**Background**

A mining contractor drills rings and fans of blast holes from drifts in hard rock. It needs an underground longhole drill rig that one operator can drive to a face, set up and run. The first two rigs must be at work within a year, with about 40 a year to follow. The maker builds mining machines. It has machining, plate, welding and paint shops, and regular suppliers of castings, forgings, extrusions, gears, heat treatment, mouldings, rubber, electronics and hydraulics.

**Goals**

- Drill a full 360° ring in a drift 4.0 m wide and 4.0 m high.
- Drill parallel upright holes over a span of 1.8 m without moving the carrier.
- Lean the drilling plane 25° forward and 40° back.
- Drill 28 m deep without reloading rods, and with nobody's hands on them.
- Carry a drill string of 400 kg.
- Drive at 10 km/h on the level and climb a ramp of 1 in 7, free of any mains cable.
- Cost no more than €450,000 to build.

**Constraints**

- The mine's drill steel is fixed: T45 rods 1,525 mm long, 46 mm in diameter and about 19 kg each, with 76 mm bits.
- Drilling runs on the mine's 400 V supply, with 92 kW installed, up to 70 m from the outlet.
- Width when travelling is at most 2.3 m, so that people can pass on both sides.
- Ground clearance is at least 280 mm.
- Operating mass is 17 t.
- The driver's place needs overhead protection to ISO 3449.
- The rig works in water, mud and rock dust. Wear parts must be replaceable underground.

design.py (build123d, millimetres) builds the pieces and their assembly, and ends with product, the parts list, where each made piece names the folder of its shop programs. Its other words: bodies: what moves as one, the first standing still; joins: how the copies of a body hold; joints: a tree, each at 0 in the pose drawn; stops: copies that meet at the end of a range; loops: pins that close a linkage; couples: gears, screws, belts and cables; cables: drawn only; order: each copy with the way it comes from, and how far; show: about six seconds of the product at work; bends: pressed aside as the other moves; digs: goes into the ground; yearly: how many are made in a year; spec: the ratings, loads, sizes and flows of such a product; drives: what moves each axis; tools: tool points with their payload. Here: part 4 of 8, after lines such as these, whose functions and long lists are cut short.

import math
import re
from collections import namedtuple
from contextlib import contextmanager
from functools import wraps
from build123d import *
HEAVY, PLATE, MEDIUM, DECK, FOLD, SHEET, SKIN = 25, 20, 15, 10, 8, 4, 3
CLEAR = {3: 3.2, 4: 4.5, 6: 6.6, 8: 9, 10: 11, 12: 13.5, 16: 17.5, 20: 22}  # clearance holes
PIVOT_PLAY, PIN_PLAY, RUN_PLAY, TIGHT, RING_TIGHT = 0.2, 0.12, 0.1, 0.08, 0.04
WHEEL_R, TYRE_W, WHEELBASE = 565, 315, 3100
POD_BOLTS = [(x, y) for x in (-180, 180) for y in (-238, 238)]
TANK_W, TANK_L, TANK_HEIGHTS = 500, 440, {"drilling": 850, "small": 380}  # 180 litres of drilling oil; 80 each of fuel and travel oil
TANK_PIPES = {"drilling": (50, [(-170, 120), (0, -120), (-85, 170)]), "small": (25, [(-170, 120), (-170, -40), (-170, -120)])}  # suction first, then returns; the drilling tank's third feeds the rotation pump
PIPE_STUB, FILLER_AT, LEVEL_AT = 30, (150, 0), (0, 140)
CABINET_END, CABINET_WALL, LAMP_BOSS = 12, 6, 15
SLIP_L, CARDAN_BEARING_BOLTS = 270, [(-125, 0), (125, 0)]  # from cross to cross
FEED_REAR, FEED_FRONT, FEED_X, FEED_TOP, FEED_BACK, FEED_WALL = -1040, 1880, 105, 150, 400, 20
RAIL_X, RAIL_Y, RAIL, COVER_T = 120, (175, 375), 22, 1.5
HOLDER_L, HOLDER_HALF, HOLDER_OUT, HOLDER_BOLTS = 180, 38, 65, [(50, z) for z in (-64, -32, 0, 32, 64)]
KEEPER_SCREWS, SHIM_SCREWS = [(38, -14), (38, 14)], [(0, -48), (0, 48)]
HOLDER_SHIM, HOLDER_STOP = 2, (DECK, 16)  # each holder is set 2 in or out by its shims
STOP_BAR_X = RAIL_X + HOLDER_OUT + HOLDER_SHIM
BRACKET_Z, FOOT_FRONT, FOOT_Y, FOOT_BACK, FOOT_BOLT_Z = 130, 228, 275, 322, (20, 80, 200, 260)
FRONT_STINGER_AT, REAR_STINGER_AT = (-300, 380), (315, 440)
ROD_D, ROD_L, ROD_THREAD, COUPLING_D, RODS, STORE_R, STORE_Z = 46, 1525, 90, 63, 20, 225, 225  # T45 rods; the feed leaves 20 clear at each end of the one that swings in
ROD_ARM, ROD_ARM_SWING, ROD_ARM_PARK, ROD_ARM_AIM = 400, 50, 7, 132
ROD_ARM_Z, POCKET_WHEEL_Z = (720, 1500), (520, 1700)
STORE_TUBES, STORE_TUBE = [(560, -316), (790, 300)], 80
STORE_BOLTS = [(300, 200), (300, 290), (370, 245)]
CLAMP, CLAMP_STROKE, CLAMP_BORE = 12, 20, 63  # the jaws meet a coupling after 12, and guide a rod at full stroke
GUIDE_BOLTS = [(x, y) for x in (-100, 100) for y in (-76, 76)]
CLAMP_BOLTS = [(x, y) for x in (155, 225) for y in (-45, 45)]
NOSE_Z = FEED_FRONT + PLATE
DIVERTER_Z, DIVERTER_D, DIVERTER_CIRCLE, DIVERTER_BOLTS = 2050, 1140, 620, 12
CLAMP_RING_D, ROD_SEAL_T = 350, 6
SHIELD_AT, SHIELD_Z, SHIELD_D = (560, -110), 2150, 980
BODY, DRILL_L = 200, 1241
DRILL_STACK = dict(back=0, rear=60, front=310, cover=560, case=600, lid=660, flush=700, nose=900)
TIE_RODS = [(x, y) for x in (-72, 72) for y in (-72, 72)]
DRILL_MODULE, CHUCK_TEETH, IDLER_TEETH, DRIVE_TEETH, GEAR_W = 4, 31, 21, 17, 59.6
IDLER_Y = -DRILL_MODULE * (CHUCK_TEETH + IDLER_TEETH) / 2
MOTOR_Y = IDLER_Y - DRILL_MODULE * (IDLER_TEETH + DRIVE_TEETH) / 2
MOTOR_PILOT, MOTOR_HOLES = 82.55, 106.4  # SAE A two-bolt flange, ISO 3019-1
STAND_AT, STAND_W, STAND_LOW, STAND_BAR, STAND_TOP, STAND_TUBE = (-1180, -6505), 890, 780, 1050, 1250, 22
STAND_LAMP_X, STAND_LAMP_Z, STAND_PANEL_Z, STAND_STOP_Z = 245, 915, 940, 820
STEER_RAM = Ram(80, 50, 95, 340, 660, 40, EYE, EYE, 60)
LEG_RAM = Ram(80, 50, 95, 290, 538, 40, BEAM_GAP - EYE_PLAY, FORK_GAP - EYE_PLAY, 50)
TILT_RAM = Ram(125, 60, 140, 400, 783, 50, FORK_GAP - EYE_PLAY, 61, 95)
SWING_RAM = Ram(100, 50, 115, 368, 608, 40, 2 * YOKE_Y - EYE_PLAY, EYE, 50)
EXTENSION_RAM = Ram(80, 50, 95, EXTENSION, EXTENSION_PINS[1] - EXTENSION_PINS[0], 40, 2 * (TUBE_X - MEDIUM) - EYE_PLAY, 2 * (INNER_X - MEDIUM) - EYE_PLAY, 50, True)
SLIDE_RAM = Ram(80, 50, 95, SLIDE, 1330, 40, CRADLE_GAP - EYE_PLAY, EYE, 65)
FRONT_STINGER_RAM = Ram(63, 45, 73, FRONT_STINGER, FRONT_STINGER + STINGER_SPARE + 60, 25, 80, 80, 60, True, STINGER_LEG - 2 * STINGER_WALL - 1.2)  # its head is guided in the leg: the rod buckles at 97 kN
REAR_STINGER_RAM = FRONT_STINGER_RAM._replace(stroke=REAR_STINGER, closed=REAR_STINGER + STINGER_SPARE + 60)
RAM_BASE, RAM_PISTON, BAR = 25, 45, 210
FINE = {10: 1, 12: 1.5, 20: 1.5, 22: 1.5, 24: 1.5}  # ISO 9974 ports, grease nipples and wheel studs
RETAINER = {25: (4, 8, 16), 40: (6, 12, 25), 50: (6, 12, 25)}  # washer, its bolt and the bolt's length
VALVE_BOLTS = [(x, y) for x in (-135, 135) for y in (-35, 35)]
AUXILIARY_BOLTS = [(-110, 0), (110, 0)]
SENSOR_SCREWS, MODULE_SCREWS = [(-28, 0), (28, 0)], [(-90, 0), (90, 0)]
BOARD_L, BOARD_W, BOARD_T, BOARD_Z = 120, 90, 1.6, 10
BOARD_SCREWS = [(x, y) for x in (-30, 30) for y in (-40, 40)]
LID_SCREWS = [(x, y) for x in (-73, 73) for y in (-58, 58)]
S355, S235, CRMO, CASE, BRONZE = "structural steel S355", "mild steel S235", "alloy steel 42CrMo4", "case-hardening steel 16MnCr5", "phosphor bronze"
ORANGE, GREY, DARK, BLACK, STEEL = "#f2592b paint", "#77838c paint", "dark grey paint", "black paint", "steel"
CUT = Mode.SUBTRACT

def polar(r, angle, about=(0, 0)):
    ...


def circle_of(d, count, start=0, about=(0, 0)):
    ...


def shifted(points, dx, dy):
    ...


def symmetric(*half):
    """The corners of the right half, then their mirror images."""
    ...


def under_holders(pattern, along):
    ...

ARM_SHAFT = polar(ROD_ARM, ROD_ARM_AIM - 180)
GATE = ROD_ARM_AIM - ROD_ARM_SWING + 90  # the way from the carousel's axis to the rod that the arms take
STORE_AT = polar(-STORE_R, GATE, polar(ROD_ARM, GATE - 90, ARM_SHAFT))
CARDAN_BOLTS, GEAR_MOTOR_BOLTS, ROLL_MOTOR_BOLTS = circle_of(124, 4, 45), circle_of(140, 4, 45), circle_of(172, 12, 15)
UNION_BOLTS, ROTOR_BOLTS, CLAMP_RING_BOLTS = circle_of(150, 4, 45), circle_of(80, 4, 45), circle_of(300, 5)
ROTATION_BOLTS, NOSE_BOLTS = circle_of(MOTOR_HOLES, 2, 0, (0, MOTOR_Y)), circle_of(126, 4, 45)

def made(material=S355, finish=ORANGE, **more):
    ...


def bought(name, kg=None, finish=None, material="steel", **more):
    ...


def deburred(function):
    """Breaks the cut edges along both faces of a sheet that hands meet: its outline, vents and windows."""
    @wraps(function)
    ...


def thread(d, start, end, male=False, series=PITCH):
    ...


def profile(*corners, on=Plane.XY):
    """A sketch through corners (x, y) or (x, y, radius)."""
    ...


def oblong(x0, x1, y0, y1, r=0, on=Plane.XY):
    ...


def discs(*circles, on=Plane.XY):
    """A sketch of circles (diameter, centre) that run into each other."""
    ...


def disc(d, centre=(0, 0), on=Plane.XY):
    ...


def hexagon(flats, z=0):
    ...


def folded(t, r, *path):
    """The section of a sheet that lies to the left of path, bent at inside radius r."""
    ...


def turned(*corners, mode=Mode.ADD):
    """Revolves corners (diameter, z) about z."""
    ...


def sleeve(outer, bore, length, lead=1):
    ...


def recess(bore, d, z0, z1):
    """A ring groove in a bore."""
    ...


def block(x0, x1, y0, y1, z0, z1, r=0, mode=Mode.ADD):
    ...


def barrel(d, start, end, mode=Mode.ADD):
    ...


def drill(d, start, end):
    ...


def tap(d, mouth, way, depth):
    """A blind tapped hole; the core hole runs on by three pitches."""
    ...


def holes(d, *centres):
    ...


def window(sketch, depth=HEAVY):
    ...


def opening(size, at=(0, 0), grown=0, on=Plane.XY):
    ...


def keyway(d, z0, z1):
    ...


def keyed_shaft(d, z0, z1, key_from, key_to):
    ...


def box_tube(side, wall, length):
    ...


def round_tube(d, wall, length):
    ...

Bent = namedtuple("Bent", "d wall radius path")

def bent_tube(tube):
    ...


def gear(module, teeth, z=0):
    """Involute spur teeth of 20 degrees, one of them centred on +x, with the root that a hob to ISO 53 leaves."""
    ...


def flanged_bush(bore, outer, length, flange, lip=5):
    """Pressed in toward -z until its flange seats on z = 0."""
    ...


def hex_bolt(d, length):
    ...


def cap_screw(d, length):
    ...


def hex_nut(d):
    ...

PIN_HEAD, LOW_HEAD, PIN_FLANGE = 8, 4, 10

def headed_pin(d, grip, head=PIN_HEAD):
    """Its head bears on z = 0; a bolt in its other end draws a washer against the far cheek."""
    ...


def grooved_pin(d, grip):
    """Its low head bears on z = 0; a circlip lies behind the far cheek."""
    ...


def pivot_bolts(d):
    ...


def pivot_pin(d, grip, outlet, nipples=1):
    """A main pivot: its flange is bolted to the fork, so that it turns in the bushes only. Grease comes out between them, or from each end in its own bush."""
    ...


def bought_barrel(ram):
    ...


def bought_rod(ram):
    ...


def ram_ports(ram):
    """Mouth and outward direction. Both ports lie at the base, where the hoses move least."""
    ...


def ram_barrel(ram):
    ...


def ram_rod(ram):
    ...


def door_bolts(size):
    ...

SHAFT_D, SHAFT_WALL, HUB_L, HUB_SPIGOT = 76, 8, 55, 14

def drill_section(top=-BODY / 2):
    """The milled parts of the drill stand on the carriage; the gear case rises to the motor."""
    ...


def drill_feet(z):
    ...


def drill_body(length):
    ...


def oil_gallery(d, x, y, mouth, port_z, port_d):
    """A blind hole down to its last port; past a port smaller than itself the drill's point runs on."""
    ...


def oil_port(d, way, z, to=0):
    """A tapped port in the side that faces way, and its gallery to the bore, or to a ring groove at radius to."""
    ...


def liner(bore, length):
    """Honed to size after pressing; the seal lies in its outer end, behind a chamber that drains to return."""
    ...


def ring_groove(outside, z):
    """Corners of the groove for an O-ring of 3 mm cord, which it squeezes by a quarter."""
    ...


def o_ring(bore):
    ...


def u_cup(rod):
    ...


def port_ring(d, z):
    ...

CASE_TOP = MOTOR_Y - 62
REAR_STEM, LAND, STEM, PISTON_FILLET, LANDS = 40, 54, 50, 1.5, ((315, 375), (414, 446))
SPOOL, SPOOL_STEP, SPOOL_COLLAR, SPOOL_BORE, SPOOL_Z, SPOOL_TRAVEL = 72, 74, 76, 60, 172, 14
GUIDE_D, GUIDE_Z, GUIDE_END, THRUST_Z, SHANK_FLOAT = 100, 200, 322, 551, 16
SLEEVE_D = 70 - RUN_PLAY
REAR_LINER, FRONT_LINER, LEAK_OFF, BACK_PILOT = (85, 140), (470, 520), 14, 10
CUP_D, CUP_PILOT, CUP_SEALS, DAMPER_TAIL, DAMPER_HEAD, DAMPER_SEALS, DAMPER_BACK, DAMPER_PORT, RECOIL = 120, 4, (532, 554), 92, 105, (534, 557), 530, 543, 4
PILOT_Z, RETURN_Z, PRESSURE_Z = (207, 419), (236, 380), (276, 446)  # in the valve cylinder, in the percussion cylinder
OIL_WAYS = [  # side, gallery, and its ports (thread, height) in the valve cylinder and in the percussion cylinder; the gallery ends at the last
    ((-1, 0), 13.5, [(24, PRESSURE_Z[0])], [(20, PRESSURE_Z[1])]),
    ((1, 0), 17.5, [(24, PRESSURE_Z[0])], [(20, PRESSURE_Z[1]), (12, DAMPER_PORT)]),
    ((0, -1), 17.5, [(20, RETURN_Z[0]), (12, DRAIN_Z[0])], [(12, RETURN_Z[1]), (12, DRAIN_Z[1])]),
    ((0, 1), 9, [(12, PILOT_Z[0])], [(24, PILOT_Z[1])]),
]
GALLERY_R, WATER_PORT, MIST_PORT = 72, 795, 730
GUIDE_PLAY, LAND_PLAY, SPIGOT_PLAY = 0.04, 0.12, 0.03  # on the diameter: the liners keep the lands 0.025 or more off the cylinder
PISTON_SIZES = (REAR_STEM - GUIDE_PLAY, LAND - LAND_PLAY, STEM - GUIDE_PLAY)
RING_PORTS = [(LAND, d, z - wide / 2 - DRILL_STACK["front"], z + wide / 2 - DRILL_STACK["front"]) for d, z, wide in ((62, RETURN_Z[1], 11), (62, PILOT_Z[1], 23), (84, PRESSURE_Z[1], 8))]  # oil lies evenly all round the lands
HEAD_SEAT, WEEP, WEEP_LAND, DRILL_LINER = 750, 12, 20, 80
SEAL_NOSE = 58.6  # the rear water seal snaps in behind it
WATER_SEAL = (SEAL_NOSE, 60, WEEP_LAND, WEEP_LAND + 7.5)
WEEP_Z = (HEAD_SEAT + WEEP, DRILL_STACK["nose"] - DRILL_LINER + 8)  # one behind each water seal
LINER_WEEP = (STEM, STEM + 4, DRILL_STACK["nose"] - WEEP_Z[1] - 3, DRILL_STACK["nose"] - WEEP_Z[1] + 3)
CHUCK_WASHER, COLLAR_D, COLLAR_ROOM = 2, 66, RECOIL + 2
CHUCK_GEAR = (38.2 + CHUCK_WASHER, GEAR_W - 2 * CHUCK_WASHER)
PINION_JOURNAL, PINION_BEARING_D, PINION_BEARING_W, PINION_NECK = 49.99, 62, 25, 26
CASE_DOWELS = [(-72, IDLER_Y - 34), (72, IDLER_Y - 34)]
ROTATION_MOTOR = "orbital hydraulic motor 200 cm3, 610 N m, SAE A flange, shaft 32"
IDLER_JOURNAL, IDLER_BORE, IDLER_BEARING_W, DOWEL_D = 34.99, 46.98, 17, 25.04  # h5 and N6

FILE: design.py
@made(CRMO, GREY)
def make_percussion_cylinder():
    with BuildPart() as part:
        start = DRILL_STACK["front"]
        spigot, seat = GUIDE_END + RUN_PLAY - start, GUIDE_D
        a, b = (z - start for z in FRONT_LINER)
        drill_body(250)
        turned((0, 0), (GUIDE_D + 8, 0), (GUIDE_D + 8, 2.3), (seat, 2.3), (seat, spigot), (LAND + 1, spigot), (LAND, spigot + 0.5), (LAND, a), (80, a), (80, b - 1), (82, b),
               (CUP_D, b), (CUP_D, 248), (CUP_D + 2, 250), (0, 250), mode=CUT)
        for ring in RING_PORTS:
            recess(*ring)
        for way, gallery, _, ports in OIL_WAYS:
            x, y = (GALLERY_R * v for v in way)
            for d, z in ports:
                oil_port(d, way, z - start, 35 if z == PRESSURE_Z[1] else 0)
            oil_gallery(gallery, x, y, 0, z - start, d)
    return part.part


@made(BRONZE, "bronze")
def make_rear_liner():
    return liner(REAR_STEM, REAR_LINER[1] - REAR_LINER[0])


@made(BRONZE, "bronze")
def make_front_liner():
    return liner(STEM, FRONT_LINER[1] - FRONT_LINER[0])


@made(BRONZE, "bronze")
def make_drill_liner():
    with BuildPart() as part:  # guides the shank: oil mist comes in behind the nose seal, sweeps the bore and leaves by the front weep hole
        add(liner(STEM, DRILL_LINER))
        _, _, a, b = LINER_WEEP
        recess(*LINER_WEEP)
        turned((74, a), (82, a), (82, b), (74, b), mode=CUT)
        drill(5, (0, -41, (a + b) / 2), (0, 41, (a + b) / 2))
    return part.part


@bought("hydraulic rod seal 40 x 50 x 7, polyurethane u-cup, 400 bar", 0.0047, "blue", "polyurethane 93 shore a")
def make_rear_seal():
    return u_cup(REAR_STEM)


@bought("hydraulic rod seal 50 x 60 x 7, polyurethane u-cup, 400 bar", 0.0058, "blue", "polyurethane 93 shore a")
def make_drill_seal():
    return u_cup(STEM)


@made(BRONZE, "bronze")
def make_valve_guide():
    with BuildPart() as part:
        out, root = GUIDE_D - SPIGOT_PLAY, 88
        grooves = [c for a, b in ((224, 248), (257, 289)) for c in ((out, a), (root, a), (root, b), (out, b))]  # return and pressure; the rebate at the end is the pilot's
        turned((SPOOL_COLLAR + 1, GUIDE_Z), (root, GUIDE_Z), (root, 213), (out - 1, 213), (out, 214), *grooves, (out, GUIDE_END - 1), (out - 2, GUIDE_END), (SPOOL_BORE, GUIDE_END),
               (SPOOL_BORE, 300 + SPOOL_TRAVEL), (SPOOL, 300 + SPOOL_TRAVEL), (SPOOL, 287), (SPOOL_STEP, 287), (SPOOL_STEP, 245), (SPOOL_COLLAR, 245), (SPOOL_COLLAR, GUIDE_Z + 0.5))  # ground to size; it slides in over the distributor, and the two cylinders shut it in
        for z in (PILOT_Z[0], 240.5, 261.5, 282.5):  # pilot, return, pressure, and pressure to the step that sends the distributor back
            port_ring(7, z)
    return part.part


@made(CASE, STEEL)
def make_distributor():
    with BuildPart() as part:
        end, step, collar = (d - RUN_PLAY for d in (SPOOL, SPOOL_STEP, SPOOL_COLLAR))
        turned((SPOOL_BORE, SPOOL_Z), (end - 1, SPOOL_Z), (end, SPOOL_Z + 0.5), (end, 208), (collar, 208), (collar, 224), (step, 224), (step, 237), (68, 237), (68, 251), (step, 251), (step, 265), (end, 265),
               (end, 299.5), (end - 1, 300), (SPOOL_BORE, 300))
        port_ring(11, 244)
    return part.part


@made(CASE, STEEL)
def make_percussion_piston():
    with BuildPart() as part:
        rear, land, stem = PISTON_SIZES
        (a, b), (c, d), start = *LANDS, DRILL_STACK["rear"]
        turned((0, start), (rear - 2, start), (rear, start + 2), (rear, a - 20), (land, a), (land, b), (STEM - 1, b, PISTON_FILLET), (STEM - 1, c, PISTON_FILLET), (land, c), (land, d), (stem, d + 4), (stem, 638), (stem - 2, 640), (0, 640))
    return part.part


@made(CRMO, STEEL)
def make_thrust_ring():
    with BuildPart() as part:  # the damper's cylinder; it holds liner and seal, and centres the gear case
        out, back, floor, face = CUP_D - RUN_PLAY, FRONT_LINER[1], DAMPER_BACK - RECOIL, DRILL_STACK["cover"] + CUP_PILOT
        grooves = [c for z in (CUP_SEALS[0], DAMPER_PORT, CUP_SEALS[1]) for c in ring_groove(out, z)]
        turned((STEM + 1, back), (out - 2, back), (out, back + 1), *grooves, (out, face - 1), (out - 2, face), (DAMPER_HEAD + 2, face), (DAMPER_HEAD, face - 2), (DAMPER_HEAD, DAMPER_PORT - 2),
               (DAMPER_TAIL + 2, DAMPER_PORT - 2), (DAMPER_TAIL, DAMPER_PORT - 4), (DAMPER_TAIL, floor), (STEM + 1, floor))
        drill(2.5, (CUP_D / 2, 0, DAMPER_PORT), (0, 0, DAMPER_PORT))
    return part.part


@made(CRMO, STEEL)
def make_damper_piston():
    with BuildPart() as part:
        tail, head, step, face = DAMPER_TAIL - RUN_PLAY, DAMPER_HEAD - RUN_PLAY, DAMPER_PORT + 3, DRILL_STACK["cover"] + CUP_PILOT
        turned((STEM + 1, DAMPER_BACK), (tail - 1, DAMPER_BACK), (tail, DAMPER_BACK + 0.5), *ring_groove(tail, DAMPER_SEALS[0]), (tail, step), (head - 4, step), (head, step + 2), *ring_groove(head, DAMPER_SEALS[1]),
               (head, face), (78.2, face), (78.2, THRUST_Z), (STEM + 1, THRUST_Z))
    return part.part


@bought("O-ring 114 x 3, NBR 90", 0.003, "black rubber", "rubber NBR")
def make_cup_seal():
    return o_ring(CUP_D)


@bought("O-ring 86 x 3, NBR 90", 0.002, "black rubber", "rubber NBR")
def make_damper_tail_seal():
    return o_ring(DAMPER_TAIL)


@bought("cylindrical roller thrust bearing 81111, 55 x 78 x 16", 0.23, STEEL)
def make_thrust_bearing():
    with BuildPart() as part:
        round_tube(78, 11.5, 16)
    return part.part


@made(CRMO, GREY)
def make_gear_case_back():
    with BuildPart() as part:
        extrude(drill_section(CASE_TOP), 40)
        holes(CLEAR[20], *TIE_RODS)
        holes(90, (0, 0))
        holes(25, (0, IDLER_Y), *CASE_DOWELS)
        drill(CUP_D, (0, 0, 40), (0, 0, 40 - CUP_PILOT))  # this face lies on the percussion cylinder
        holes(PINION_BEARING_D, (0, MOTOR_Y))
        drill(MOTOR_PILOT, (0, MOTOR_Y, 40), (0, MOTOR_Y, 32))
        holes(12, *ROTATION_BOLTS)
        drill_feet(20)
    return part.part


@made(CRMO, GREY)
def make_gear_case():
    with BuildPart() as part:
        extrude(drill_section(CASE_TOP), 60)
        holes(CLEAR[20], *TIE_RODS)
        holes(35.5, *CASE_DOWELS)
        window(discs((138, (0, 0)), (98, (0, IDLER_Y)), (82, (0, MOTOR_Y))), 60)
    return part.part


@made(CRMO, GREY)
def make_gear_case_front():
    with BuildPart() as part:
        extrude(drill_section(CASE_TOP), 40)
        holes(20, *TIE_RODS)  # tapped: the rear nuts clamp the hammer to this plate, and the front nuts hold only the flushing housing
        holes(90, (0, 0))
        holes(25.1, (0, IDLER_Y), *CASE_DOWELS)
        drill(PINION_BEARING_D, (0, MOTOR_Y, 40), (0, MOTOR_Y, 38 - PINION_NECK))  # this face lies on the gear case
        holes(7, (0, MOTOR_Y))  # the oil mist leaves here
        drill_feet(20)
    return part.part


@made(BRONZE, "bronze")
def make_chuck_bush():
    with BuildPart() as part:
        sleeve(90 + TIGHT, 80, 35, 0.8)  # honed after pressing; the end of the front one centres the flushing housing
    return part.part


@made(CASE, STEEL)
def make_chuck():
    with BuildPart() as part:
        journal = 80 - RUN_PLAY
        turned((0, 12), (journal - 2, 12), (journal, 13), (journal, 136), (journal - 2, 137), (0, 137))
        extrude(gear(DRILL_MODULE, CHUCK_TEETH, CHUCK_GEAR[0]), CHUCK_GEAR[1])
        drill(70, (0, 0, 0), (0, 0, 78))
        extrude(hexagon(54, 78), 60, mode=CUT)
        drill(COLLAR_D + 2, (0, 0, 137 - COLLAR_ROOM), (0, 0, 137))  # the shank's collar recoils into this
    return part.part


@bought("bronze thrust washer with oil pockets, 80.4 x 112 x 2", 0.08, "bronze", BRONZE)
def make_chuck_washer():
    with BuildPart() as part:
        round_tube(112, 15.8, CHUCK_WASHER)
    return part.part


@made(CASE, STEEL)
def make_stabiliser_sleeve():
    with BuildPart() as part:
        back = THRUST_Z + 16
        turned((STEM + 1, back), (78, back), (78, back + 6), (SLEEVE_D, back + 6), (SLEEVE_D, 639), (68, 640), (STEM + 1, 640))  # takes the feed force from the damper to the shank
    return part.part


@made(CASE, STEEL)
def make_idler_gear():
    with BuildPart() as part:
        extrude(gear(DRILL_MODULE, IDLER_TEETH), GEAR_W)
        holes(IDLER_BORE, (0, 0))
    return part.part


@bought("needle roller bearing RNA 4906, 35 x 47 x 17", 0.07, STEEL)
def make_idler_bearing():
    with BuildPart() as part:
        round_tube(47, 5.98, IDLER_BEARING_W)  # three share 35 kN, and last 1100 hours at full torque
    return part.part


@made(CASE, STEEL)
def make_idler_shaft():
    with BuildPart() as part:
        turned((0, 0), (23, 0), (DOWEL_D, 2), (DOWEL_D, 40), (IDLER_JOURNAL, 40), (IDLER_JOURNAL, 98.8), (33, 99.8), (DOWEL_D, 99.8), (DOWEL_D, 138), (23, 140), (0, 140))
    return part.part


@made(CASE, STEEL)
def make_drive_gear():
    with BuildPart() as part:  # it runs in a bearing on each side, and the motor's shaft brings it torque only
        length = GEAR_W + 2 * PINION_NECK
        turned((0, 0), (PINION_JOURNAL - 2, 0), (PINION_JOURNAL, 1), (PINION_JOURNAL, length - 1), (PINION_JOURNAL - 2, length), (0, length))
        extrude(gear(DRILL_MODULE, DRIVE_TEETH, PINION_NECK), GEAR_W)
        holes(32, (0, 0))
        keyway(32, 0, length)
    return part.part


@bought("needle roller bearing NK 50/25, 50 x 62 x 25", 0.16, STEEL)
def make_pinion_bearing():
    with BuildPart() as part:
        round_tube(PINION_BEARING_D + 0.02, 5.99, PINION_BEARING_W)  # two share 19 kN, and last 7000 hours at full torque
    return part.part


@bought(ROTATION_MOTOR, 11, GREY, "cast iron")
def make_rotation_motor_case():
    with BuildPart() as part:
        extrude(profile(*symmetric((28, -52, 30), (67, -14, 14), (67, 14, 14), (28, 52, 30))), -15)
        turned((0, 6), (MOTOR_PILOT - 0.05, 6), (MOTOR_PILOT - 0.05, 0), (96, 0), (96, -70), (106, -75), (106, -140), (0, -140))
        block(-50, 50, -52, 50, -205, -140, 18)
        for x, y in circle_of(MOTOR_HOLES, 2):
            drill(CLEAR[12], (x, y, -15), (x, y, 0))
            drill(20, (x, y, -205), (x, y, -15))
        drill(40.1, (0, 0, -40.1), (0, 0, 39))
        drill(52, (0, 0, -40.1), (0, 0, -29.9))
    return part.part


@bought(ROTATION_MOTOR, 1.2, STEEL)
def make_rotation_motor_shaft():
    with BuildPart() as part:
        barrel(40, (0, 0, -40), (0, 0, 12))
        barrel(51, (0, 0, -40), (0, 0, -30))  # thrust collar
        keyed_shaft(32, 12, 70, 17, 67)
    return part.part


@made(CRMO, GREY)
def make_flushing_housing():
    with BuildPart() as part:
        start = DRILL_STACK["flush"]
        length, floor, room = DRILL_STACK["nose"] - start, HEAD_SEAT - start, COLLAR_D + 2
        drill_body(length)
        turned((0, 0), (90.3, 0), (90.3, 5.3), (room, 5.3), (room, 20 + SHANK_FLOAT), (STEM + 2, 20 + SHANK_FLOAT), (STEM + 2, floor), (80, floor), (80, length - 1), (82, length), (0, length), mode=CUT)
        oil_port(24, (-1, 0), WATER_PORT - start)
        oil_port(24, (0, -1), MIST_PORT - start)
        oil_port(12, (0, -1), length - LEAK_OFF)
        oil_gallery(15, 0, -GALLERY_R, 0, length - LEAK_OFF, 12)  # leads the mist on to the shank's liner
        for z in WEEP_Z:
            drill(5, (BODY / 2, 0, z - start), (0, 0, z - start))
        for x, y in NOSE_BOLTS:
            tap(12, (x, y, length), (0, 0, -1), 29)
    return part.part


@made("stainless steel 304", "stainless steel")
def make_flushing_head():
    with BuildPart() as part:  # a mist seal, then a seal on each side of the water; what passes the rear one runs out of the weep hole
        out, length, land = 80 + TIGHT, WEEP_LAND + 50, STEM + 2
        turned((60, 0), (79, 0), (out, 2), (out, WEEP - 3), (74, WEEP - 3), (74, WEEP + 3), (out, WEEP + 3), (out, length), (60, length), (60, length - 7.5), (SEAL_NOSE, length - 7.5), (SEAL_NOSE, WEEP_LAND), (land, WEEP_LAND), (land, 7.5), (60, 7.5))
        recess(*WATER_SEAL)
        drill(5, (-41, 0, WEEP), (41, 0, WEEP))
        drill(19, (-41, 0, length - 25), (0, 0, length - 25))
    return part.part


@made(CRMO, GREY)
def make_drill_nose():
    with BuildPart() as part:
        turned((52, 0), (150, 0), (150, 15), (96, 15), (96, 90), (76, 150), (52, 150))
        holes(CLEAR[12], *NOSE_BOLTS)
    return part.part


@bought("ROD M20x950")
def make_tie_rod():
    with BuildPart() as part:
        extrude(disc(20), -950)
    return part.part


@bought("hydraulic diaphragm accumulator 0.3 l, 250 bar, nitrogen, port M20x1.5 with captive seal", 4.5, GREY, threads=[thread(20, (0, 0, 0), (0, 0, -15), True, FINE)])
def make_accumulator():
    with BuildPart() as part:
        turned((0, -15), (20, -15), (20, 0), (70, 0), (124, 14), (124, 44), (112, 46), (100, 72, 25), (24, 76), (24, 84), (0, 84))
    return part.part


@bought("shank adapter T45, 601 mm", 9, "blackened steel", threads=[thread(45, (0, 0, DRILL_L - ROD_THREAD), (0, 0, DRILL_L), True)])
def make_shank_adapter():
    with BuildPart() as part:
        inlet = WATER_PORT - (SHANK_FLOAT - RECOIL) / 2
        extrude(hexagon(53.8, 640), 60)
        turned((0, 700), (COLLAR_D, 700), (COLLAR_D, 720), (50 - RUN_PLAY, 720), (50 - RUN_PLAY, DRILL_L - ROD_THREAD), (45, DRILL_L - ROD_THREAD), (45, DRILL_L), (17, DRILL_L), (17, inlet - 12), (0, inlet - 12))
        drill(14, (-30, 0, inlet), (0, 0, inlet))
    return part.part


ROD = "extension rod T45 MF, 46 x 1525"


def extension_rod():
    with BuildPart() as rod:
        turned((45, 0), (COUPLING_D, 0), (COUPLING_D, 190), (ROD_D, 215), (ROD_D, ROD_L), (45, ROD_L), (45, ROD_L + ROD_THREAD), (17, ROD_L + ROD_THREAD), (17, ROD_THREAD), (45, ROD_THREAD))
    return rod.part


@bought(ROD, 19, "dark grey steel", threads=[thread(45, (0, 0, 0), (0, 0, ROD_THREAD)), thread(45, (0, 0, ROD_L), (0, 0, ROD_L + ROD_THREAD), True)])
def make_drill_rod():
    return extension_rod()


@bought(ROD, 19, "dark grey steel")
def make_stored_rod():
    return extension_rod()


@bought("button bit T45, 76 mm", 2.6, STEEL, threads=[thread(45, (0, 0, 0), (0, 0, ROD_THREAD))])
def make_drill_bit():
    with BuildPart() as part:
        turned((45, 0), (64, 0), (64, 95), (76, 125), (76, 138), (62, 146), (12, 146), (12, ROD_THREAD), (45, ROD_THREAD))
        for x, y in circle_of(46, 6):
            barrel(11, (x, y, 146), (x, y, 152))
    return part.part


# ---------------------------------------------------------------- Rod store and rod arms


STORE_REAR = BRACKET_Z + PLATE
STORE_SHAFT_Z = BRACKET_Z + HEAVY + 2 + HUB_L
GRIPPER = "helical rotary actuator, hydraulic, 135 deg, 180 N m at 210 bar, with lock valve, shaft 25"
FINGER_AT, FINGER_T, FINGER_Z = (325, 52), 25, PLATE + 2
GRIPPER_BOLTS = [(240, 52), (275, 52)]
GRIP_AT, DIE_H, FLUTE = (ROD_ARM - FINGER_AT[0], -FINGER_AT[1]), 4, 5  # the rod's centre from the finger's pivot
DIE_SEAT = ROD_ARM - ROD_D / 2 - 0.5 - DIE_H
STORE_VALVES, STORE_WINDOW = (440, 400), (340, 60)
STUB_SHIM, STUB_FLOAT = 5, 0.5  # the shims take up what the two weldments differ by
STUB_Z = NOSE_Z - 25 - STUB_SHIM - STUB_FLOAT
STORE_RING_Z, GATE_W, GATE_PIVOT, GATE_TURN = [z + 80 for z in POCKET_WHEEL_Z], 76, (302, -82), 75  # from the carousel's axis, x through the gate
RING_R = STORE_R + (COUPLING_D + 5) / 2
ARM_STOP_R, ARM_STOP_ANGLE, ARM_STOP_Z, STOP_LEVER_HALF = 140, 30, STORE_REAR + STORE_TUBE / 2, 20


@made()
@deburred
def make_store_rear_plate():
    with BuildPart() as part:
        x = FEED_X + PLATE
        extrude(profile((x, FOOT_FRONT), (212, FOOT_FRONT, 10), (212, -150, 40), (160, -385, 70), (625, -385, 40), (660, -40, 200), (850, 240, 40), (850, 360, 30), (700, 360, 30), (600, FOOT_BACK, 60), (x, FOOT_BACK)), PLATE)
        holes(80.4, STORE_AT, ARM_SHAFT)
        holes(12, *shifted(GEAR_MOTOR_BOLTS, *STORE_AT), *shifted(GEAR_MOTOR_BOLTS, *ARM_SHAFT))
        holes(150, STORE_WINDOW, (470, -170))
    return part.part


@made()
def make_store_front_plate():
    with BuildPart() as part:
        extrude(profile((268, 165, 20), (450, 30, 60), (490, -225, 40), (200, -235, 50), (200, -365, 50), (615, -365, 40), (625, 20, 100), (845, 260, 30), (835, 350, 30), (740, 345, 30), (560, 180, 60), (380, 322, 30), (268, 322, 20)), PLATE)
        holes(50, STORE_AT, ARM_SHAFT)
        holes(CLEAR[16], *STORE_BOLTS, *STORE_TUBES)
    return part.part


@made()
def make_store_tube():
    with BuildPart() as part:
        box_tube(STORE_TUBE, 5, NOSE_Z - PLATE - STORE_REAR)
    return part.part


@made()
def make_store_tube_end():
    with BuildPart() as part:
        extrude(oblong(-STORE_TUBE / 2, STORE_TUBE / 2, -STORE_TUBE / 2, STORE_TUBE / 2, 10), PLATE)
        holes(16, (0, 0))
    return part.part


@made()
def make_store_ring():
    with BuildPart() as part:
        extrude(disc(2 * STORE_R + 130, STORE_AT), DECK)
        (x0, y0), (x1, y1), half = *STORE_TUBES, STORE_TUBE / 2
        block(x0 - 28, x0 + 28, y0 + half, y0 + 120, 0, DECK)
        block(x1 - 110, x1 - half, y1 - 60, y1 + 25, 0, DECK)
        block(x1 - half, x1 + half, y1 - half - 1, y1 + half, 0, DECK, mode=CUT)
        gate = Plane(Pos(*STORE_AT) * Rot(0, 0, GATE))
        extrude(profile((215, -185), (300, -200, 20), (337, -110, 40), (337, -GATE_W / 2, 20), (265, -GATE_W / 2), on=gate), DECK)  # carries the gate's actuator
        holes(34, gate.from_local_coords(GATE_PIVOT))
        holes(10, *(gate.from_local_coords(polar(x - FINGER_AT[0], GATE_TURN, GATE_PIVOT)) for x, _ in GRIPPER_BOLTS))
        holes(2 * RING_R, STORE_AT)
        with Locations(Pos(polar(STORE_R + 50, GATE, STORE_AT)) * Rot(0, 0, GATE)):
            Box(100, GATE_W, 3 * DECK, mode=CUT)  # the gate
    return part.part


@made()
def make_gate_flap():
    with BuildPart() as part:  # closes the ring; it opens only while the fingers hold the rod, or an empty pocket stands at the gate
        inside, tip = RING_R - GATE_PIVOT[0], 16 - GATE_PIVOT[1]
        extrude(profile((-25, -25, 24), (25, -25, 24), (25, 20, 40), (inside + 22, tip, 6), (inside, tip, 6), (inside, 52, 20), (-25, 10, 40)), FINGER_T)
        holes(25, (0, 0))
        keyway(25, 0, FINGER_T)
    return part.part


@made()
def make_store_shaft():
    with BuildPart() as part:
        round_tube(SHAFT_D, SHAFT_WALL, STUB_Z - STORE_SHAFT_Z)
    return part.part
@made()
def make_shaft_stub():
    with BuildPart() as part:
        spigot = SHAFT_D - 2 * SHAFT_WALL - 0.4
        turned((0, -HUB_SPIGOT), (spigot - 2, -HUB_SPIGOT), (spigot, 1 - HUB_SPIGOT), (spigot, 0), (SHAFT_D, 0), (SHAFT_D, 20), (40 - PIN_PLAY, 20), (40 - PIN_PLAY, 56), (38 - PIN_PLAY, 57), (0, 57))
    return part.part


@made(BRONZE, "bronze")
def make_stub_bush():
    return flanged_bush(40, 50, 20, 66)


@bought("shim rings 40 x 62, pack of 0 to 10 mm, chosen at assembly", 0.07, STEEL)
def make_stub_shim():
    with BuildPart() as part:
        round_tube(62, 11, STUB_SHIM)
    return part.part


@made()
def make_rod_tray():
    with BuildPart() as part:
        extrude(disc(2 * STORE_R + 60), FOLD)
        holes(SHAFT_D + 0.4, (0, 0))
        holes(100, *circle_of(240, 5))
    return part.part


@made()
def make_pocket_spider():
    with BuildPart() as part:
        extrude(profile(*((*polar(r, 72 * k + a), f) for k in range(5) for r, a, f in ((175, -8, 15), (175, 8, 15), (75, 36, 25)))), DECK)
        holes(SHAFT_D + 0.4, (0, 0))
        holes(10, *CLAMP_RING_BOLTS)
    return part.part


@made("rubber NBR", "black rubber")
def make_pocket_wheel():
    with BuildPart() as part:
        extrude(disc(2 * STORE_R + 40), PLATE)
        holes(ROD_D - 0.6, *circle_of(2 * STORE_R, RODS))
        with PolarLocations(STORE_R + 20, RODS):
            Box(40, ROD_D - 6, 3 * PLATE, mode=CUT)  # the lips clip the rod
        holes(SHAFT_D + 14, (0, 0))
        holes(CLEAR[10], *CLAMP_RING_BOLTS)
    return part.part


@made()
def make_clamp_ring():
    with BuildPart() as part:
        extrude(disc(CLAMP_RING_D), SHEET)
        holes(250, (0, 0))
        holes(CLEAR[10], *CLAMP_RING_BOLTS)
    return part.part


@made()
def make_rod_arm():
    with BuildPart() as part:
        nose = DIE_SEAT
        extrude(profile((-52, -52, 50), (60, -52, 50), (255, 20, 60), (357, 20, 6), (357, -12, 3), (nose, -12, 2), (nose, 12), (360, 82, 25), (-52, 82, 60)), PLATE)
        holes(SHAFT_D + 0.4, (0, 0))
        holes(34, FINGER_AT)
        holes(10, *GRIPPER_BOLTS)
        drill(8, (nose, 0, PLATE / 2), (350, 0, PLATE / 2))
    return part.part


@made()
def make_stop_lever():
    with BuildPart() as part:
        half, tip = STOP_LEVER_HALF, ARM_STOP_R + 18
        extrude(profile((-60, -60, 58), (45, -60, 50), (85, -half, 30), (tip, -half, 5), (tip, half, 5), (85, half, 30), (45, 60, 50), (-60, 60, 58)), PLATE)  # meets its screw when the rod lies on the drill's axis
        holes(SHAFT_D + 0.4, (0, 0))
    return part.part


def plain_finger():
    with BuildPart() as finger:
        x, y = GRIP_AT
        extrude(profile((-25, -25, 24), (x - 12, -25, 12), (x + 8, y + 6), (x + 19, y - 12), (x + 34, y - 14, 4), (x + 48, y + 40, 40), (x + 5, 25, 50), (-25, 25, 24)), FINGER_T)
        holes(ROD_D + 0.2, (x, y))
        holes(25, (0, 0))
        keyway(25, 0, FINGER_T)
    return finger.part


@made(CRMO, "blackened steel")
def make_gripper_finger():
    with BuildPart() as part:  # teeth and dies bite with 3.5 kN and hold 200 N m. Joints are rattled loose and broken in the centraliser's jaws, then spun off at 150 N m
        add(plain_finger())
        holes(FLUTE, *(polar(ROD_D / 2, 16 * k, GRIP_AT) for k in range(-1, 4)))
    return part.part


@bought("gripper insert, tool steel 60 HRC, diamond serrated, hexagon 17 with M8 stud", 0.012, "blackened steel", threads=[thread(8, (0, 0, 0), (0, 0, -12), True)])
def make_gripper_die():
    with BuildPart() as part:
        extrude(hexagon(17), DIE_H - 1.2)
        barrel(8, (0, 0, -12), (0, 0, 0))
        with BuildSketch(Plane.XY.offset(DIE_H - 1.2)), GridLocations(3, 3, 4, 4):
            Rectangle(2.8, 2.8)
        extrude(amount=1.2, taper=45)
    return part.part


@bought(GRIPPER, 2.2, ORANGE)
def make_gripper_case():
    with BuildPart() as part:
        barrel(60, (*FINGER_AT, -100), (*FINGER_AT, 0))
        block(222, FINGER_AT[0], FINGER_AT[1] - 20, FINGER_AT[1] + 20, -12, 0, 8)
        holes(CLEAR[10], *GRIPPER_BOLTS)
        drill(30.1, (*FINGER_AT, -70.1), (*FINGER_AT, 0))
    return part.part


@bought(GRIPPER, 0.6, STEEL, threads=[thread(8, (0, 0, FINGER_Z + FINGER_T), (0, 0, FINGER_Z + FINGER_T - 16))])
def make_gripper_shaft():
    with BuildPart() as part:
        top = FINGER_Z + FINGER_T
        barrel(30, (0, 0, -70), (0, 0, FINGER_Z))
        keyed_shaft(25, FINGER_Z, top, FINGER_Z + 1, top - 1)
        drill(8, (0, 0, top), (0, 0, top - 16))
    return part.part


@made(S235)
def make_arm_guard():
    with BuildPart() as part:
        front = STORE_TUBES[0][1] - STORE_TUBE / 2
        extrude(folded(SHEET, 6, (STORE_TUBES[0][0] + 20, front), (470, front), (400, front - 30), (235, front - 30), (180, front + 25)), 310)
    return part.part


@made()
def make_shield_post():
    with BuildPart() as part:
        box_tube(STORE_TUBE, 5, SHIELD_Z - NOSE_Z - 2 * PLATE)
    return part.part


@made(S355, BLACK)
def make_shield_flange():
    with BuildPart() as part:
        extrude(disc(CLAMP_RING_D), DECK)
        holes(10, *CLAMP_RING_BOLTS)
        holes(CLEAR[16], (0, 0))
    return part.part


@made("rubber NR", "black rubber")
def make_store_shield():
    with BuildPart() as part:
        extrude(disc(SHIELD_D), DECK)
        holes(50, (0, 0))
        holes(CLEAR[10], *CLAMP_RING_BOLTS)
    return part.part


# ---------------------------------------------------------------- Centraliser and cuttings diverter


CLAMP_RAM = f"hydraulic block cylinder {CLAMP_BORE}/36 x {CLAMP_STROKE} with lock valve, {BAR} bar"
JAW_H, JAW_BACK, CLAMP_H = 60, 105, 80


def plain_jaw():
    with BuildPart() as jaw:
        extrude(oblong(CLAMP + 15, JAW_BACK, -45.7, 45.7, 3), JAW_H - 0.6)
        holes(COUPLING_D, (CLAMP, 0))
    return jaw.part


@made()
def make_jaw_guide():
    with BuildPart() as part:
        block(-125, 125, -30, 30, 0, JAW_H)
        holes(CLEAR[16], (-100, 0), (100, 0))
    return part.part

@made(CRMO, "blackened steel")
def make_centraliser_jaw():
    with BuildPart() as part:
        add(plain_jaw())
        holes(9, *(polar(COUPLING_D / 2, 21 * k, (CLAMP, 0)) for k in range(-2, 3)))  # the teeth between these flutes bite the coupling
        tap(20, (JAW_BACK, 0, CLAMP_H / 2 - 0.3), (-1, 0, 0), 30)
    return part.part


@bought(CLAMP_RAM, 7, ORANGE)
def make_clamp_body():
    with BuildPart() as part:
        block(130, 250, -60, 60, 0, CLAMP_H, 6)
        holes(CLEAR[12], *CLAMP_BOLTS)
        drill(36.1, (130, 0, CLAMP_H / 2), (200, 0, CLAMP_H / 2))
        drill(CLAMP_BORE, (190 - CLAMP_STROKE, 0, CLAMP_H / 2), (220, 0, CLAMP_H / 2))
    return part.part


@bought(CLAMP_RAM, 1.5, "chrome", threads=[thread(20, (JAW_BACK, 0, CLAMP_H / 2), (JAW_BACK - 24, 0, CLAMP_H / 2), True)])
def make_clamp_piston():
    with BuildPart() as part:
        for d, x0, x1 in ((20, JAW_BACK - 24, JAW_BACK), (36, JAW_BACK, 190), (CLAMP_BORE - 0.1, 190, 220)):
            barrel(d, (x0, 0, CLAMP_H / 2), (x1, 0, CLAMP_H / 2))
    return part.part


@made()
def make_centraliser_cover():
    with BuildPart() as part:
        extrude(oblong(-128, 128, -110, 110, 15), PLATE)
        holes(90, (0, 0))
        holes(16, *GUIDE_BOLTS)
    return part.part


@made()
def make_centraliser_guard():
    with BuildPart() as part:
        extrude(folded(FOLD, 20, (255, 70), (255, -75), (200, -122), (-200, -122), (-255, -75), (-255, 120)), 120)
        for x in (-255, 255):
            window(opening((70, 30, 14), (10, 60), on=Plane.YZ.offset(x)))  # cuttings are hosed out here
    return part.part


@made()
def make_diverter_neck():
    with BuildPart() as part:
        round_tube(160, 10, DIVERTER_Z + DECK - NOSE_Z - JAW_H - PLATE)
    return part.part


@made()
def make_diverter_plate():
    with BuildPart() as part:
        extrude(disc(DIVERTER_CIRCLE + 50), DECK)
        holes(160.4, (0, 0))
        holes(10, *circle_of(DIVERTER_CIRCLE, DIVERTER_BOLTS), *CLAMP_RING_BOLTS)
    return part.part


@made("rubber NR", "black rubber")
def make_diverter():
    with BuildPart() as part:
        extrude(disc(DIVERTER_D), DECK)
        holes(180, (0, 0))
        holes(136, FRONT_STINGER_AT, SHIELD_AT)
        holes(CLEAR[10], *circle_of(DIVERTER_CIRCLE, DIVERTER_BOLTS), *CLAMP_RING_BOLTS)
    return part.part


@made()
def make_diverter_clamp():
    with BuildPart() as part:
        extrude(disc(DIVERTER_CIRCLE + 50), SHEET)
        holes(180, (0, 0))
        holes(CLEAR[10], *circle_of(DIVERTER_CIRCLE, DIVERTER_BOLTS), *CLAMP_RING_BOLTS)
    return part.part


@made("rubber NR", "black rubber")
def make_rod_seal():
    with BuildPart() as part:  # hugs the rod and stretches over couplings and bit, so that water and cuttings run off over the diverter
        extrude(disc(CLAMP_RING_D), ROD_SEAL_T)
        holes(ROD_D - 2, (0, 0))
        holes(CLEAR[10], *CLAMP_RING_BOLTS)
    return part.part


# ---------------------------------------------------------------- Control stand


STAND_FRAME = Bent(STAND_TUBE, 2, 45, [(-STAND_W / 2, 0, STAND_TOP), (-STAND_W / 2, 0, STAND_LOW), (STAND_W / 2, 0, STAND_LOW), (STAND_W / 2, 0, STAND_TOP)])
STAND_HEAD_Z = STAND_LOW - STAND_TUBE / 2 - SHEET
STAND_LEG = Bent(STAND_TUBE, 2, 45, [(25, 0, STAND_HEAD_Z - STAND_TUBE / 2), (150, 0, STAND_HEAD_Z - STAND_TUBE / 2), (370, 0, 90), (370, 0, LAMP_BOSS)])
CABLE_HOOK = Bent(12, 1.5, 25, [(0, 0, STAND_HEAD_Z), (0, 0, 640), (0, -150, 640), (0, -150, 700)])


@made(S235)
def make_stand_frame():
    with BuildPart() as part:
        bent_tube(STAND_FRAME)
    return part.part


@made(S235)
def make_stand_bar():
    with BuildPart() as part:
        round_tube(STAND_TUBE, 2, STAND_W - STAND_TUBE)
    return part.part


@made(S235)
def make_stand_leg():
    with BuildPart() as part:
        bent_tube(STAND_LEG)
    return part.part


@made(S235)
def make_stand_head():
    with BuildPart() as part:
        extrude(disc(220), SHEET)
    return part.part


@made(S235)
def make_cable_hook():
    with BuildPart() as part:
        bent_tube(CABLE_HOOK)
    return part.part


@made(S235)
def make_panel_plate():
    with BuildPart() as part:
        extrude(oblong(-128, 128, STAND_LOW - 8, STAND_BAR + 8, 8), CABINET_WALL)
        holes(6, *shifted(AUXILIARY_BOLTS, 0, STAND_PANEL_Z), *shifted(SENSOR_SCREWS, 0, STAND_STOP_Z))
        window(oblong(-85, 85, STAND_PANEL_Z - 55, STAND_PANEL_Z + 55, 15))  # cables
    return part.part


@made(S235)
def make_lamp_hood():
    with BuildPart() as part:
        extrude(folded(SHEET, 6, (-STAND_TUBE / 2 - SHEET, STAND_BAR + 8), (-STAND_TUBE / 2 - SHEET, STAND_LAMP_Z + 70), (70, STAND_LAMP_Z + 70)), 95, both=True)
    return part.part


# ---------------------------------------------------------------- Cylinders, pins and fasteners


@bought_barrel(EXTENSION_RAM)
def make_extension_cylinder_barrel():
    return ram_barrel(EXTENSION_RAM)


@bought_rod(EXTENSION_RAM)
def make_extension_cylinder_rod():
    return ram_rod(EXTENSION_RAM)


@bought_barrel(FRONT_STINGER_RAM)
def make_front_stinger_barrel():
    return ram_barrel(FRONT_STINGER_RAM)


@bought_rod(FRONT_STINGER_RAM)
def make_front_stinger_rod():
    return ram_rod(FRONT_STINGER_RAM)


@bought_barrel(LEG_RAM)
def make_outrigger_cylinder_barrel():
    return ram_barrel(LEG_RAM)


@bought_rod(LEG_RAM)
def make_outrigger_cylinder_rod():
    return ram_rod(LEG_RAM)


@bought_barrel(REAR_STINGER_RAM)
def make_rear_stinger_barrel():
    return ram_barrel(REAR_STINGER_RAM)


@bought_rod(REAR_STINGER_RAM)
def make_rear_stinger_rod():
    return ram_rod(REAR_STINGER_RAM)


@bought_barrel(SLIDE_RAM)
def make_slide_cylinder_barrel():
    return ram_barrel(SLIDE_RAM)


@bought_rod(SLIDE_RAM)
def make_slide_cylinder_rod():
    return ram_rod(SLIDE_RAM)


@bought_barrel(STEER_RAM)
def make_steering_cylinder_barrel():
    return ram_barrel(STEER_RAM)


@bought_rod(STEER_RAM)
def make_steering_cylinder_rod():
    return ram_rod(STEER_RAM)


@bought_barrel(SWING_RAM)
def make_swing_cylinder_barrel():
    return ram_barrel(SWING_RAM)


@bought_rod(SWING_RAM)
def make_swing_cylinder_rod():
    return ram_rod(SWING_RAM)


@bought_barrel(TILT_RAM)
def make_tilt_cylinder_barrel():
    return ram_barrel(TILT_RAM)


@bought_rod(TILT_RAM)
def make_tilt_cylinder_rod():
    return ram_rod(TILT_RAM)


@bought("ISO4017 M8x16")
def make_bolt_m8x16():
    return hex_bolt(8, 16)


@bought("ISO4017 M8x25")
def make_bolt_m8x25():
    return hex_bolt(8, 25)


@bought("ISO4017 M10x25")
def make_bolt_m10x25():
    return hex_bolt(10, 25)


@bought("ISO4017 M10x35")
def make_bolt_m10x35():
    return hex_bolt(10, 35)


@bought("ISO4017 M12x20")
def make_bolt_m12x20():
    return hex_bolt(12, 20)


@bought("ISO4017 M12x25")
def make_bolt_m12x25():
    return hex_bolt(12, 25)


@bought("ISO4017 M16x40")
def make_bolt_m16x40():
    return hex_bolt(16, 40)


@bought("ISO4017 M16x50")
def make_bolt_m16x50():
    return hex_bolt(16, 50)


@bought("ISO4017 M16x100")
def make_bolt_m16x100():
    return hex_bolt(16, 100)


@bought("ISO4017 M20x45")
def make_bolt_m20x45():
    return hex_bolt(20, 45)


@bought("ISO4017 M20x70")
def make_bolt_m20x70():
    return hex_bolt(20, 70)


@bought("ISO4032 M8")
def make_nut_m8():
    return hex_nut(8)


@bought("ISO4032 M16")
def make_nut_m16():
    return hex_nut(16)


@bought("ISO4032 M20")
def make_nut_m20():
    return hex_nut(20)


@made(CRMO, STEEL)
def make_pin_25x120():
    return headed_pin(25, 120)


@made(CRMO, STEEL)
def make_pin_25x150():
    return headed_pin(25, 150)


@made(CRMO, STEEL)
def make_pin_40x72():
    return headed_pin(40, 72)


@made(CRMO, STEEL)
def make_pin_40x92():
    return headed_pin(40, 92)


@made(CRMO, STEEL)
def make_pin_40x151():
    return headed_pin(40, 151)


@made(CRMO, STEEL)
def make_pin_40x192():
    return headed_pin(40, 192)


@made(CRMO, STEEL)
def make_pin_40x230():
    return headed_pin(40, 230)


@made(CRMO, STEEL)
def make_pin_40x241():
    return headed_pin(40, 241)


@made(CRMO, STEEL)
def make_pin_40x280():
    return grooved_pin(40, 280)  # the swing cylinders pass close to both its ends


@made(CRMO, STEEL)
def make_pin_40x362():
    return headed_pin(40, 362)


@made(CRMO, STEEL)
def make_pin_50x112():
    return headed_pin(50, 112)


@made(CRMO, STEEL)
def make_pin_50x192():
    return headed_pin(50, 192, LOW_HEAD)  # its head passes the jack's guide tube


@made(CRMO, STEEL)
def make_pin_70x132():
    return pivot_pin(70, 132, 66)


@made(CRMO, STEEL)
def make_pin_70x192():
    return pivot_pin(70, 192, 96)


@made(CRMO, STEEL)
def make_pin_100x412():
    return pivot_pin(100, 412, 90, nipples=2)


@bought("ISO4762 M6x12")
def make_screw_m6x12():
    return cap_screw(6, 12)


@bought("ISO4762 M8x12")
def make_screw_m8x12():
    return cap_screw(8, 12)


@bought("ISO4762 M10x60")
def make_screw_m10x60():
    return cap_screw(10, 60)


@bought("ISO4762 M12x40")
def make_screw_m12x40():
    return cap_screw(12, 40)


# ---------------------------------------------------------------- Where each copy sits, in the order of assembly

PLACES, BODIES, JOINS, ORDER, JOINTS, LOOPS, DRIVES, COUPLES, STOPS = {}, {}, [], [], [], [], [], [], []
UP, DOWN, FORE, AFT, RIGHT, LEFT = (0, 0, 1), (0, 0, -1), (0, -1, 0), (0, 1, 0), (1, 0, 0), (-1, 0, 0)
HERE, OVER, HALF_TURN = Location(), Rot(180, 0, 0), Rot(0, 0, 180)
bench = {"body": None, "frame": HERE, "steps": ORDER}


def on(body, frame=None):
    """What follows belongs to this body, and is placed in this frame."""
    bench.update(body=body, frame=bench["frame"] if frame is None else frame)


def point(p, frame=None):
    return [round(v, 4) for v in ((bench["frame"] if frame is None else frame) * Pos(*p)).position]


def direction(way, frame=None):
    frame = bench["frame"] if frame is None else frame
    return [round(v, 8) for v in ((frame * Pos(*way)).position - frame.position).normalized()]


def side(x):
    return Plane.YZ.offset(x).location


def sides(x, t):
    return side(x), side(-x - t)


def cross(y, t=0):
    """A plate drawn in x and z, from y to y + t; its top faces forward."""
    return Pos(0, y + t, 0) * Rot(90, 0, 0)


def flat(z):
    return Pos(0, 0, z)


def facing(at, way):
    return Plane(at, z_dir=way).location


def enter(name, spot, body=None):
    PLACES.setdefault(name, []).append(bench["frame"] * spot)
    BODIES.setdefault(body or bench["body"], []).append(f"{name}-{len(PLACES[name])}")
    return f"{name}-{len(PLACES[name])}"


def step(names, way, spot=HERE, far=200):
    """way: 1 or -1 along the copy's own z, a direction, a word for what is made in place, or straight moves from its place outward."""
    if isinstance(way, str):
        how = {"in_place": way}
    elif isinstance(way, int):
        how = {"from": direction((0, 0, way), bench["frame"] * spot), "travel": far}
    elif isinstance(way[0], tuple):
        how = {"path": [[v * Vector(move).length for v in direction(move)] for move in way]}
    else:
        how = {"from": direction(way), "travel": far}
    bench["steps"].append({"put": names, **how})


def put(name, *spots, way=1, far=200, **joins):
    """One copy a step. A join names one copy, a tuple of copies that each is joined to, or a list that is shared out among them."""
    names = []
    for k, spot in enumerate(spots):
        names.append(enter(name, spot))
        step(names[-1:], way[k % len(way)] if isinstance(way, list) else way, spot, far)
        for kind, to in joins.items():
            others = [to] if isinstance(to, str) else to if isinstance(to, tuple) else [to[k * len(to) // len(spots)]]
            JOINS.extend([names[-1], other, kind] for other in others)
    return names if len(names) > 1 else names[0]


def unit(way, *parts, far=400):
    """The parts (piece, place, body) of one bought unit go in together."""
    names = [enter(*part) for part in parts]
    step(names, way, parts[0][1], far)
    return names


def fasten(name, at, centres, z, under=False, far=None, singly=False):
    """A pattern of bolts or nuts that bear at height z of a placed piece."""
    spots = [at * Pos(x, y, z) * (OVER if under else HERE) for x, y in centres]
    names = [enter(name, spot) for spot in spots]
    for batch in [[each] for each in names] if singly else [names]:
        step(batch, 1, spots[0], far or int(name.partition("x")[2] or 30) + 10)


@contextmanager
def aside(group, way, far=2500):
    outer, frame = bench["steps"], bench["frame"]
    bench["steps"] = []
    yield
    outer.append({"group": group, "steps": bench["steps"]})
    bench.update(steps=outer, frame=frame)
    step(["@" + group], way, far=far)


def retain(d, end, way=1):
    t, bolt, length = RETAINER[d]
    put("Retaining washer 25" if d == 25 else "Retaining washer 50", end, way=way, far=15)
    put(f"Bolt M{bolt}x{length}", end * flat(t), way=way, far=length + 10)


def pin(d, grip, middle, way, washer_way=1):
    head = facing(Vector(middle) + Vector(way) * grip / 2, way)
    put(f"Pin {d}x{grip}", head, far=grip + 20)
    if d in RETAINER:
        retain(d, head * flat(-grip) * OVER, washer_way)
    else:
        fasten("Bolt M10x25", head, pivot_bolts(d), PIN_FLANGE)
        put("Grease nipple", head * flat(PIN_FLANGE), far=15)


def joint(name, kind, base, moves, at, axis, span=None, **more):
    JOINTS.append({"name": name, "type": kind, "on": base, "moves": moves, "at": point(at), "axis": direction(axis), **({"range": list(span)} if span else {}), **more})


def drive(name, by, rated, peak, speed, brake=True):
    DRIVES.append({"joint": name, "by": list(by), "rated": round(rated), "peak": round(peak), "speed": speed, "brake": brake})


def thrust(bore, rod=0):
    return BAR / 10 * math.pi / 4 * (bore ** 2 - rod ** 2)


def stroke(name, base, moves, at, axis, span, by, newtons, speed, **more):
    """A slide that one cylinder drives and stops."""
    joint(name, "slide", base, moves, at, axis, span, **more)
    drive(name, by, newtons, newtons, speed)
    STOPS.extend({"joint": name, "at": end, "between": list(by)} for end in span)


Port = namedtuple("Port", "body at out lead reach", defaults=[3.3])  # reach: diameters from the lead to the first corner
PORTS = {}


def port(body, frame, at, out, lead=0):
    """Where a hose or cable ends; lead is a straight length before its first bend."""
    return Port(body, Vector(point(at, frame)), Vector(direction(out, frame)), lead)


def cylinder(name, ram, base, eye, ports, bodies, way):
    spot = Plane(base, x_dir=ports, z_dir=Vector(eye) - Vector(base)).location
    parts = unit(way, (f"{name} barrel", spot, bodies[0]), (f"{name} rod", spot * flat(math.dist(base, eye) - ram.closed), bodies[1]))
    PORTS[parts[0]] = [port(bodies[0], bench["frame"] * spot, *each) for each in ram_ports(ram)]
    return parts


def strut(name, label, ram, base, eye, axis, bodies, way):
    """A cylinder that is pinned at both ends and closes a loop."""
    along, out = Vector(eye) - Vector(base), math.dist(base, eye) - ram.closed
    joint(f"{label} pivot", "hinge", bodies[0], f"{label} barrel", base, axis)
    joint(f"{label} stroke", "slide", f"{label} barrel", f"{label} rod", eye, along, (-out, ram.stroke - out))
    LOOPS.append({"between": [f"{label} rod", bodies[1]], "at": point(eye), "axis": direction(axis)})
    return cylinder(name, ram, base, eye, Vector(axis).cross(along), (f"{label} barrel", f"{label} rod"), way)


def gear_motor(name, spot, body):
    parts = unit(-1, (f"{name} case", spot), (f"{name} shaft", spot, body))
    fasten("Screw M12x40", spot, GEAR_MOTOR_BOLTS, -15, under=True)
    return parts


def sensor(name, spot, far=None):
    put(name, spot)
    fasten("Screw M6x12", spot, SENSOR_SCREWS, 6, far=far, singly=True)


def valve_bank(spot, name="Valve bank"):
    put(name, spot)
    fasten("Bolt M8x25", spot, VALVE_BOLTS, 12)


def driver_module(spot):
    put("Driver box", spot)
    fasten("Screw M6x12", spot, MODULE_SCREWS, 6)
    put("Driver board", spot * flat(BOARD_Z))
    fasten("Board screw", spot, BOARD_SCREWS, BOARD_Z + BOARD_T)
    put("Driver lid", spot * flat(50))
    fasten("Screw M6x12", spot, LID_SCREWS, 54)


def cabinet(name, size, spot, **joins):
    floor = put(f"{name} floor", spot, **joins)
    shell = put(f"{name} shell", spot, weld=floor)
    put(f"{name} top", spot * flat(size.high - CABINET_END), weld=shell)


def lamp_boss(spot, on_what):
    put("Tapped boss", spot, weld=on_what)
    return spot * flat(LAMP_BOSS)


def edging(kind, spot, plate):
    put(f"{kind} edging", spot, way="wound", glue=plate)  # a strip that is laid round the edge and pushed on


def on_back(size, spot, at):
    return spot * cross(size.deep - CABINET_WALL) * Pos(*at)


def door(name, size, spot, t=SKIN):
    put(name, spot * cross(0))
    fasten("Screw M6x12", spot * cross(0), door_bolts(size), t)


def tank(name, spot, way, kind="small"):
    with aside(f"{name} tank", way):
        floor = put("Tank floor", spot)
        first = put(f"{kind.capitalize()} tank wall", spot * flat(FOLD), weld=floor)
        walls = [first, put(f"{kind.capitalize()} tank wall", spot * flat(FOLD) * HALF_TURN, weld=(floor, first))]  # both upright seams are welded tight
        lid = spot * flat(FOLD + TANK_HEIGHTS[kind])
        top = put(f"{kind.capitalize()} tank top", lid, weld=tuple(walls))
        put(f"{kind.capitalize()} tank pipe", *(spot * Pos(*at, 2 * FOLD + PIPE_STUB) for at in TANK_PIPES[kind][1]), far=900, weld=top)
        put("Filler cap", lid * Pos(*FILLER_AT, FOLD), weld=top)
        if kind == "drilling":
            sensor("Level switch", lid * Pos(*LEVEL_AT, FOLD))
    fasten("Bolt M10x25", spot, POD_BOLTS, FOLD)


def axle(end, spot, way):
    hubs = [("Axle hub", facing(spot.position, out), f"{end} {hand} wheel") for hand, out in HANDS]
    return unit(way, ("Axle housing", spot), ("Axle pinion", spot, f"{end} shaft"), *hubs)


def flange_screws(y, out, dodge=0):
    """A cardan flange's screws come up from below, beside the shaft."""
    for x, z in CARDAN_BOLTS:
        put("Bolt M10x25", facing((x, y, WHEEL_R + z), out), way=((0, 30 * out[1], 0), (4 * x, 0, 0), (x, dodge, 0), (0, 0, -WHEEL_R)))


def bearing_screws(spot):
    """A cardan bearing's screws come in from the sides, between the frames."""
    for x, y in CARDAN_BEARING_BOLTS:
        put("Screw M12x40", spot * Pos(x, y, 12), way=tuple(tuple((spot * Pos(*move)).position - spot.position) for move in ((0, 0, 200), (8 * x, 0, 0))))


def holder_stops(y, along, plates):
    """y: the middle of the bars' height."""
    put("Holder stop", *(spot * Pos(y, z) for z in along for spot in sides(STOP_BAR_X, HOLDER_STOP[0])), way=[1, -1], weld=plates)


def holders(y, along, under):
    """Four pad holders are laid on a pair of rails and slid in behind their stops; shims set their play, and keepers take the pads' drag."""
    names = []
    for z, inward in zip(along, (1, -1)):
        for turn, out in ((HERE, RIGHT), (HALF_TURN, LEFT)):
            spot = Pos(out[0] * RAIL_X, y, z) * turn
            with aside(f"holder {len(PLACES.get('Pad holder', [])) + 1}", ((0, 0, inward * (HOLDER_L + 15)), (out[0] * 1500, 0, 0))):
                names.append(put("Pad holder", spot))
                put("Slide pad", spot, glue=names[-1])
                for end in (spot * flat(HOLDER_L / 2), spot * OVER * flat(HOLDER_L / 2)):
                    put("Pad keeper", end)
                    fasten("Bolt M8x16", end, KEEPER_SCREWS, SHEET)
                put("Holder shim", spot * side(HOLDER_OUT))
                fasten("Bolt M8x16", spot * side(HOLDER_OUT), SHIM_SCREWS, HOLDER_SHIM)
    fasten("Holder bolt", cross(y), under_holders(HOLDER_BOLTS, along), -HOLDER_HALF if under else HOLDER_HALF, under, far=105, singly=under)
    return names
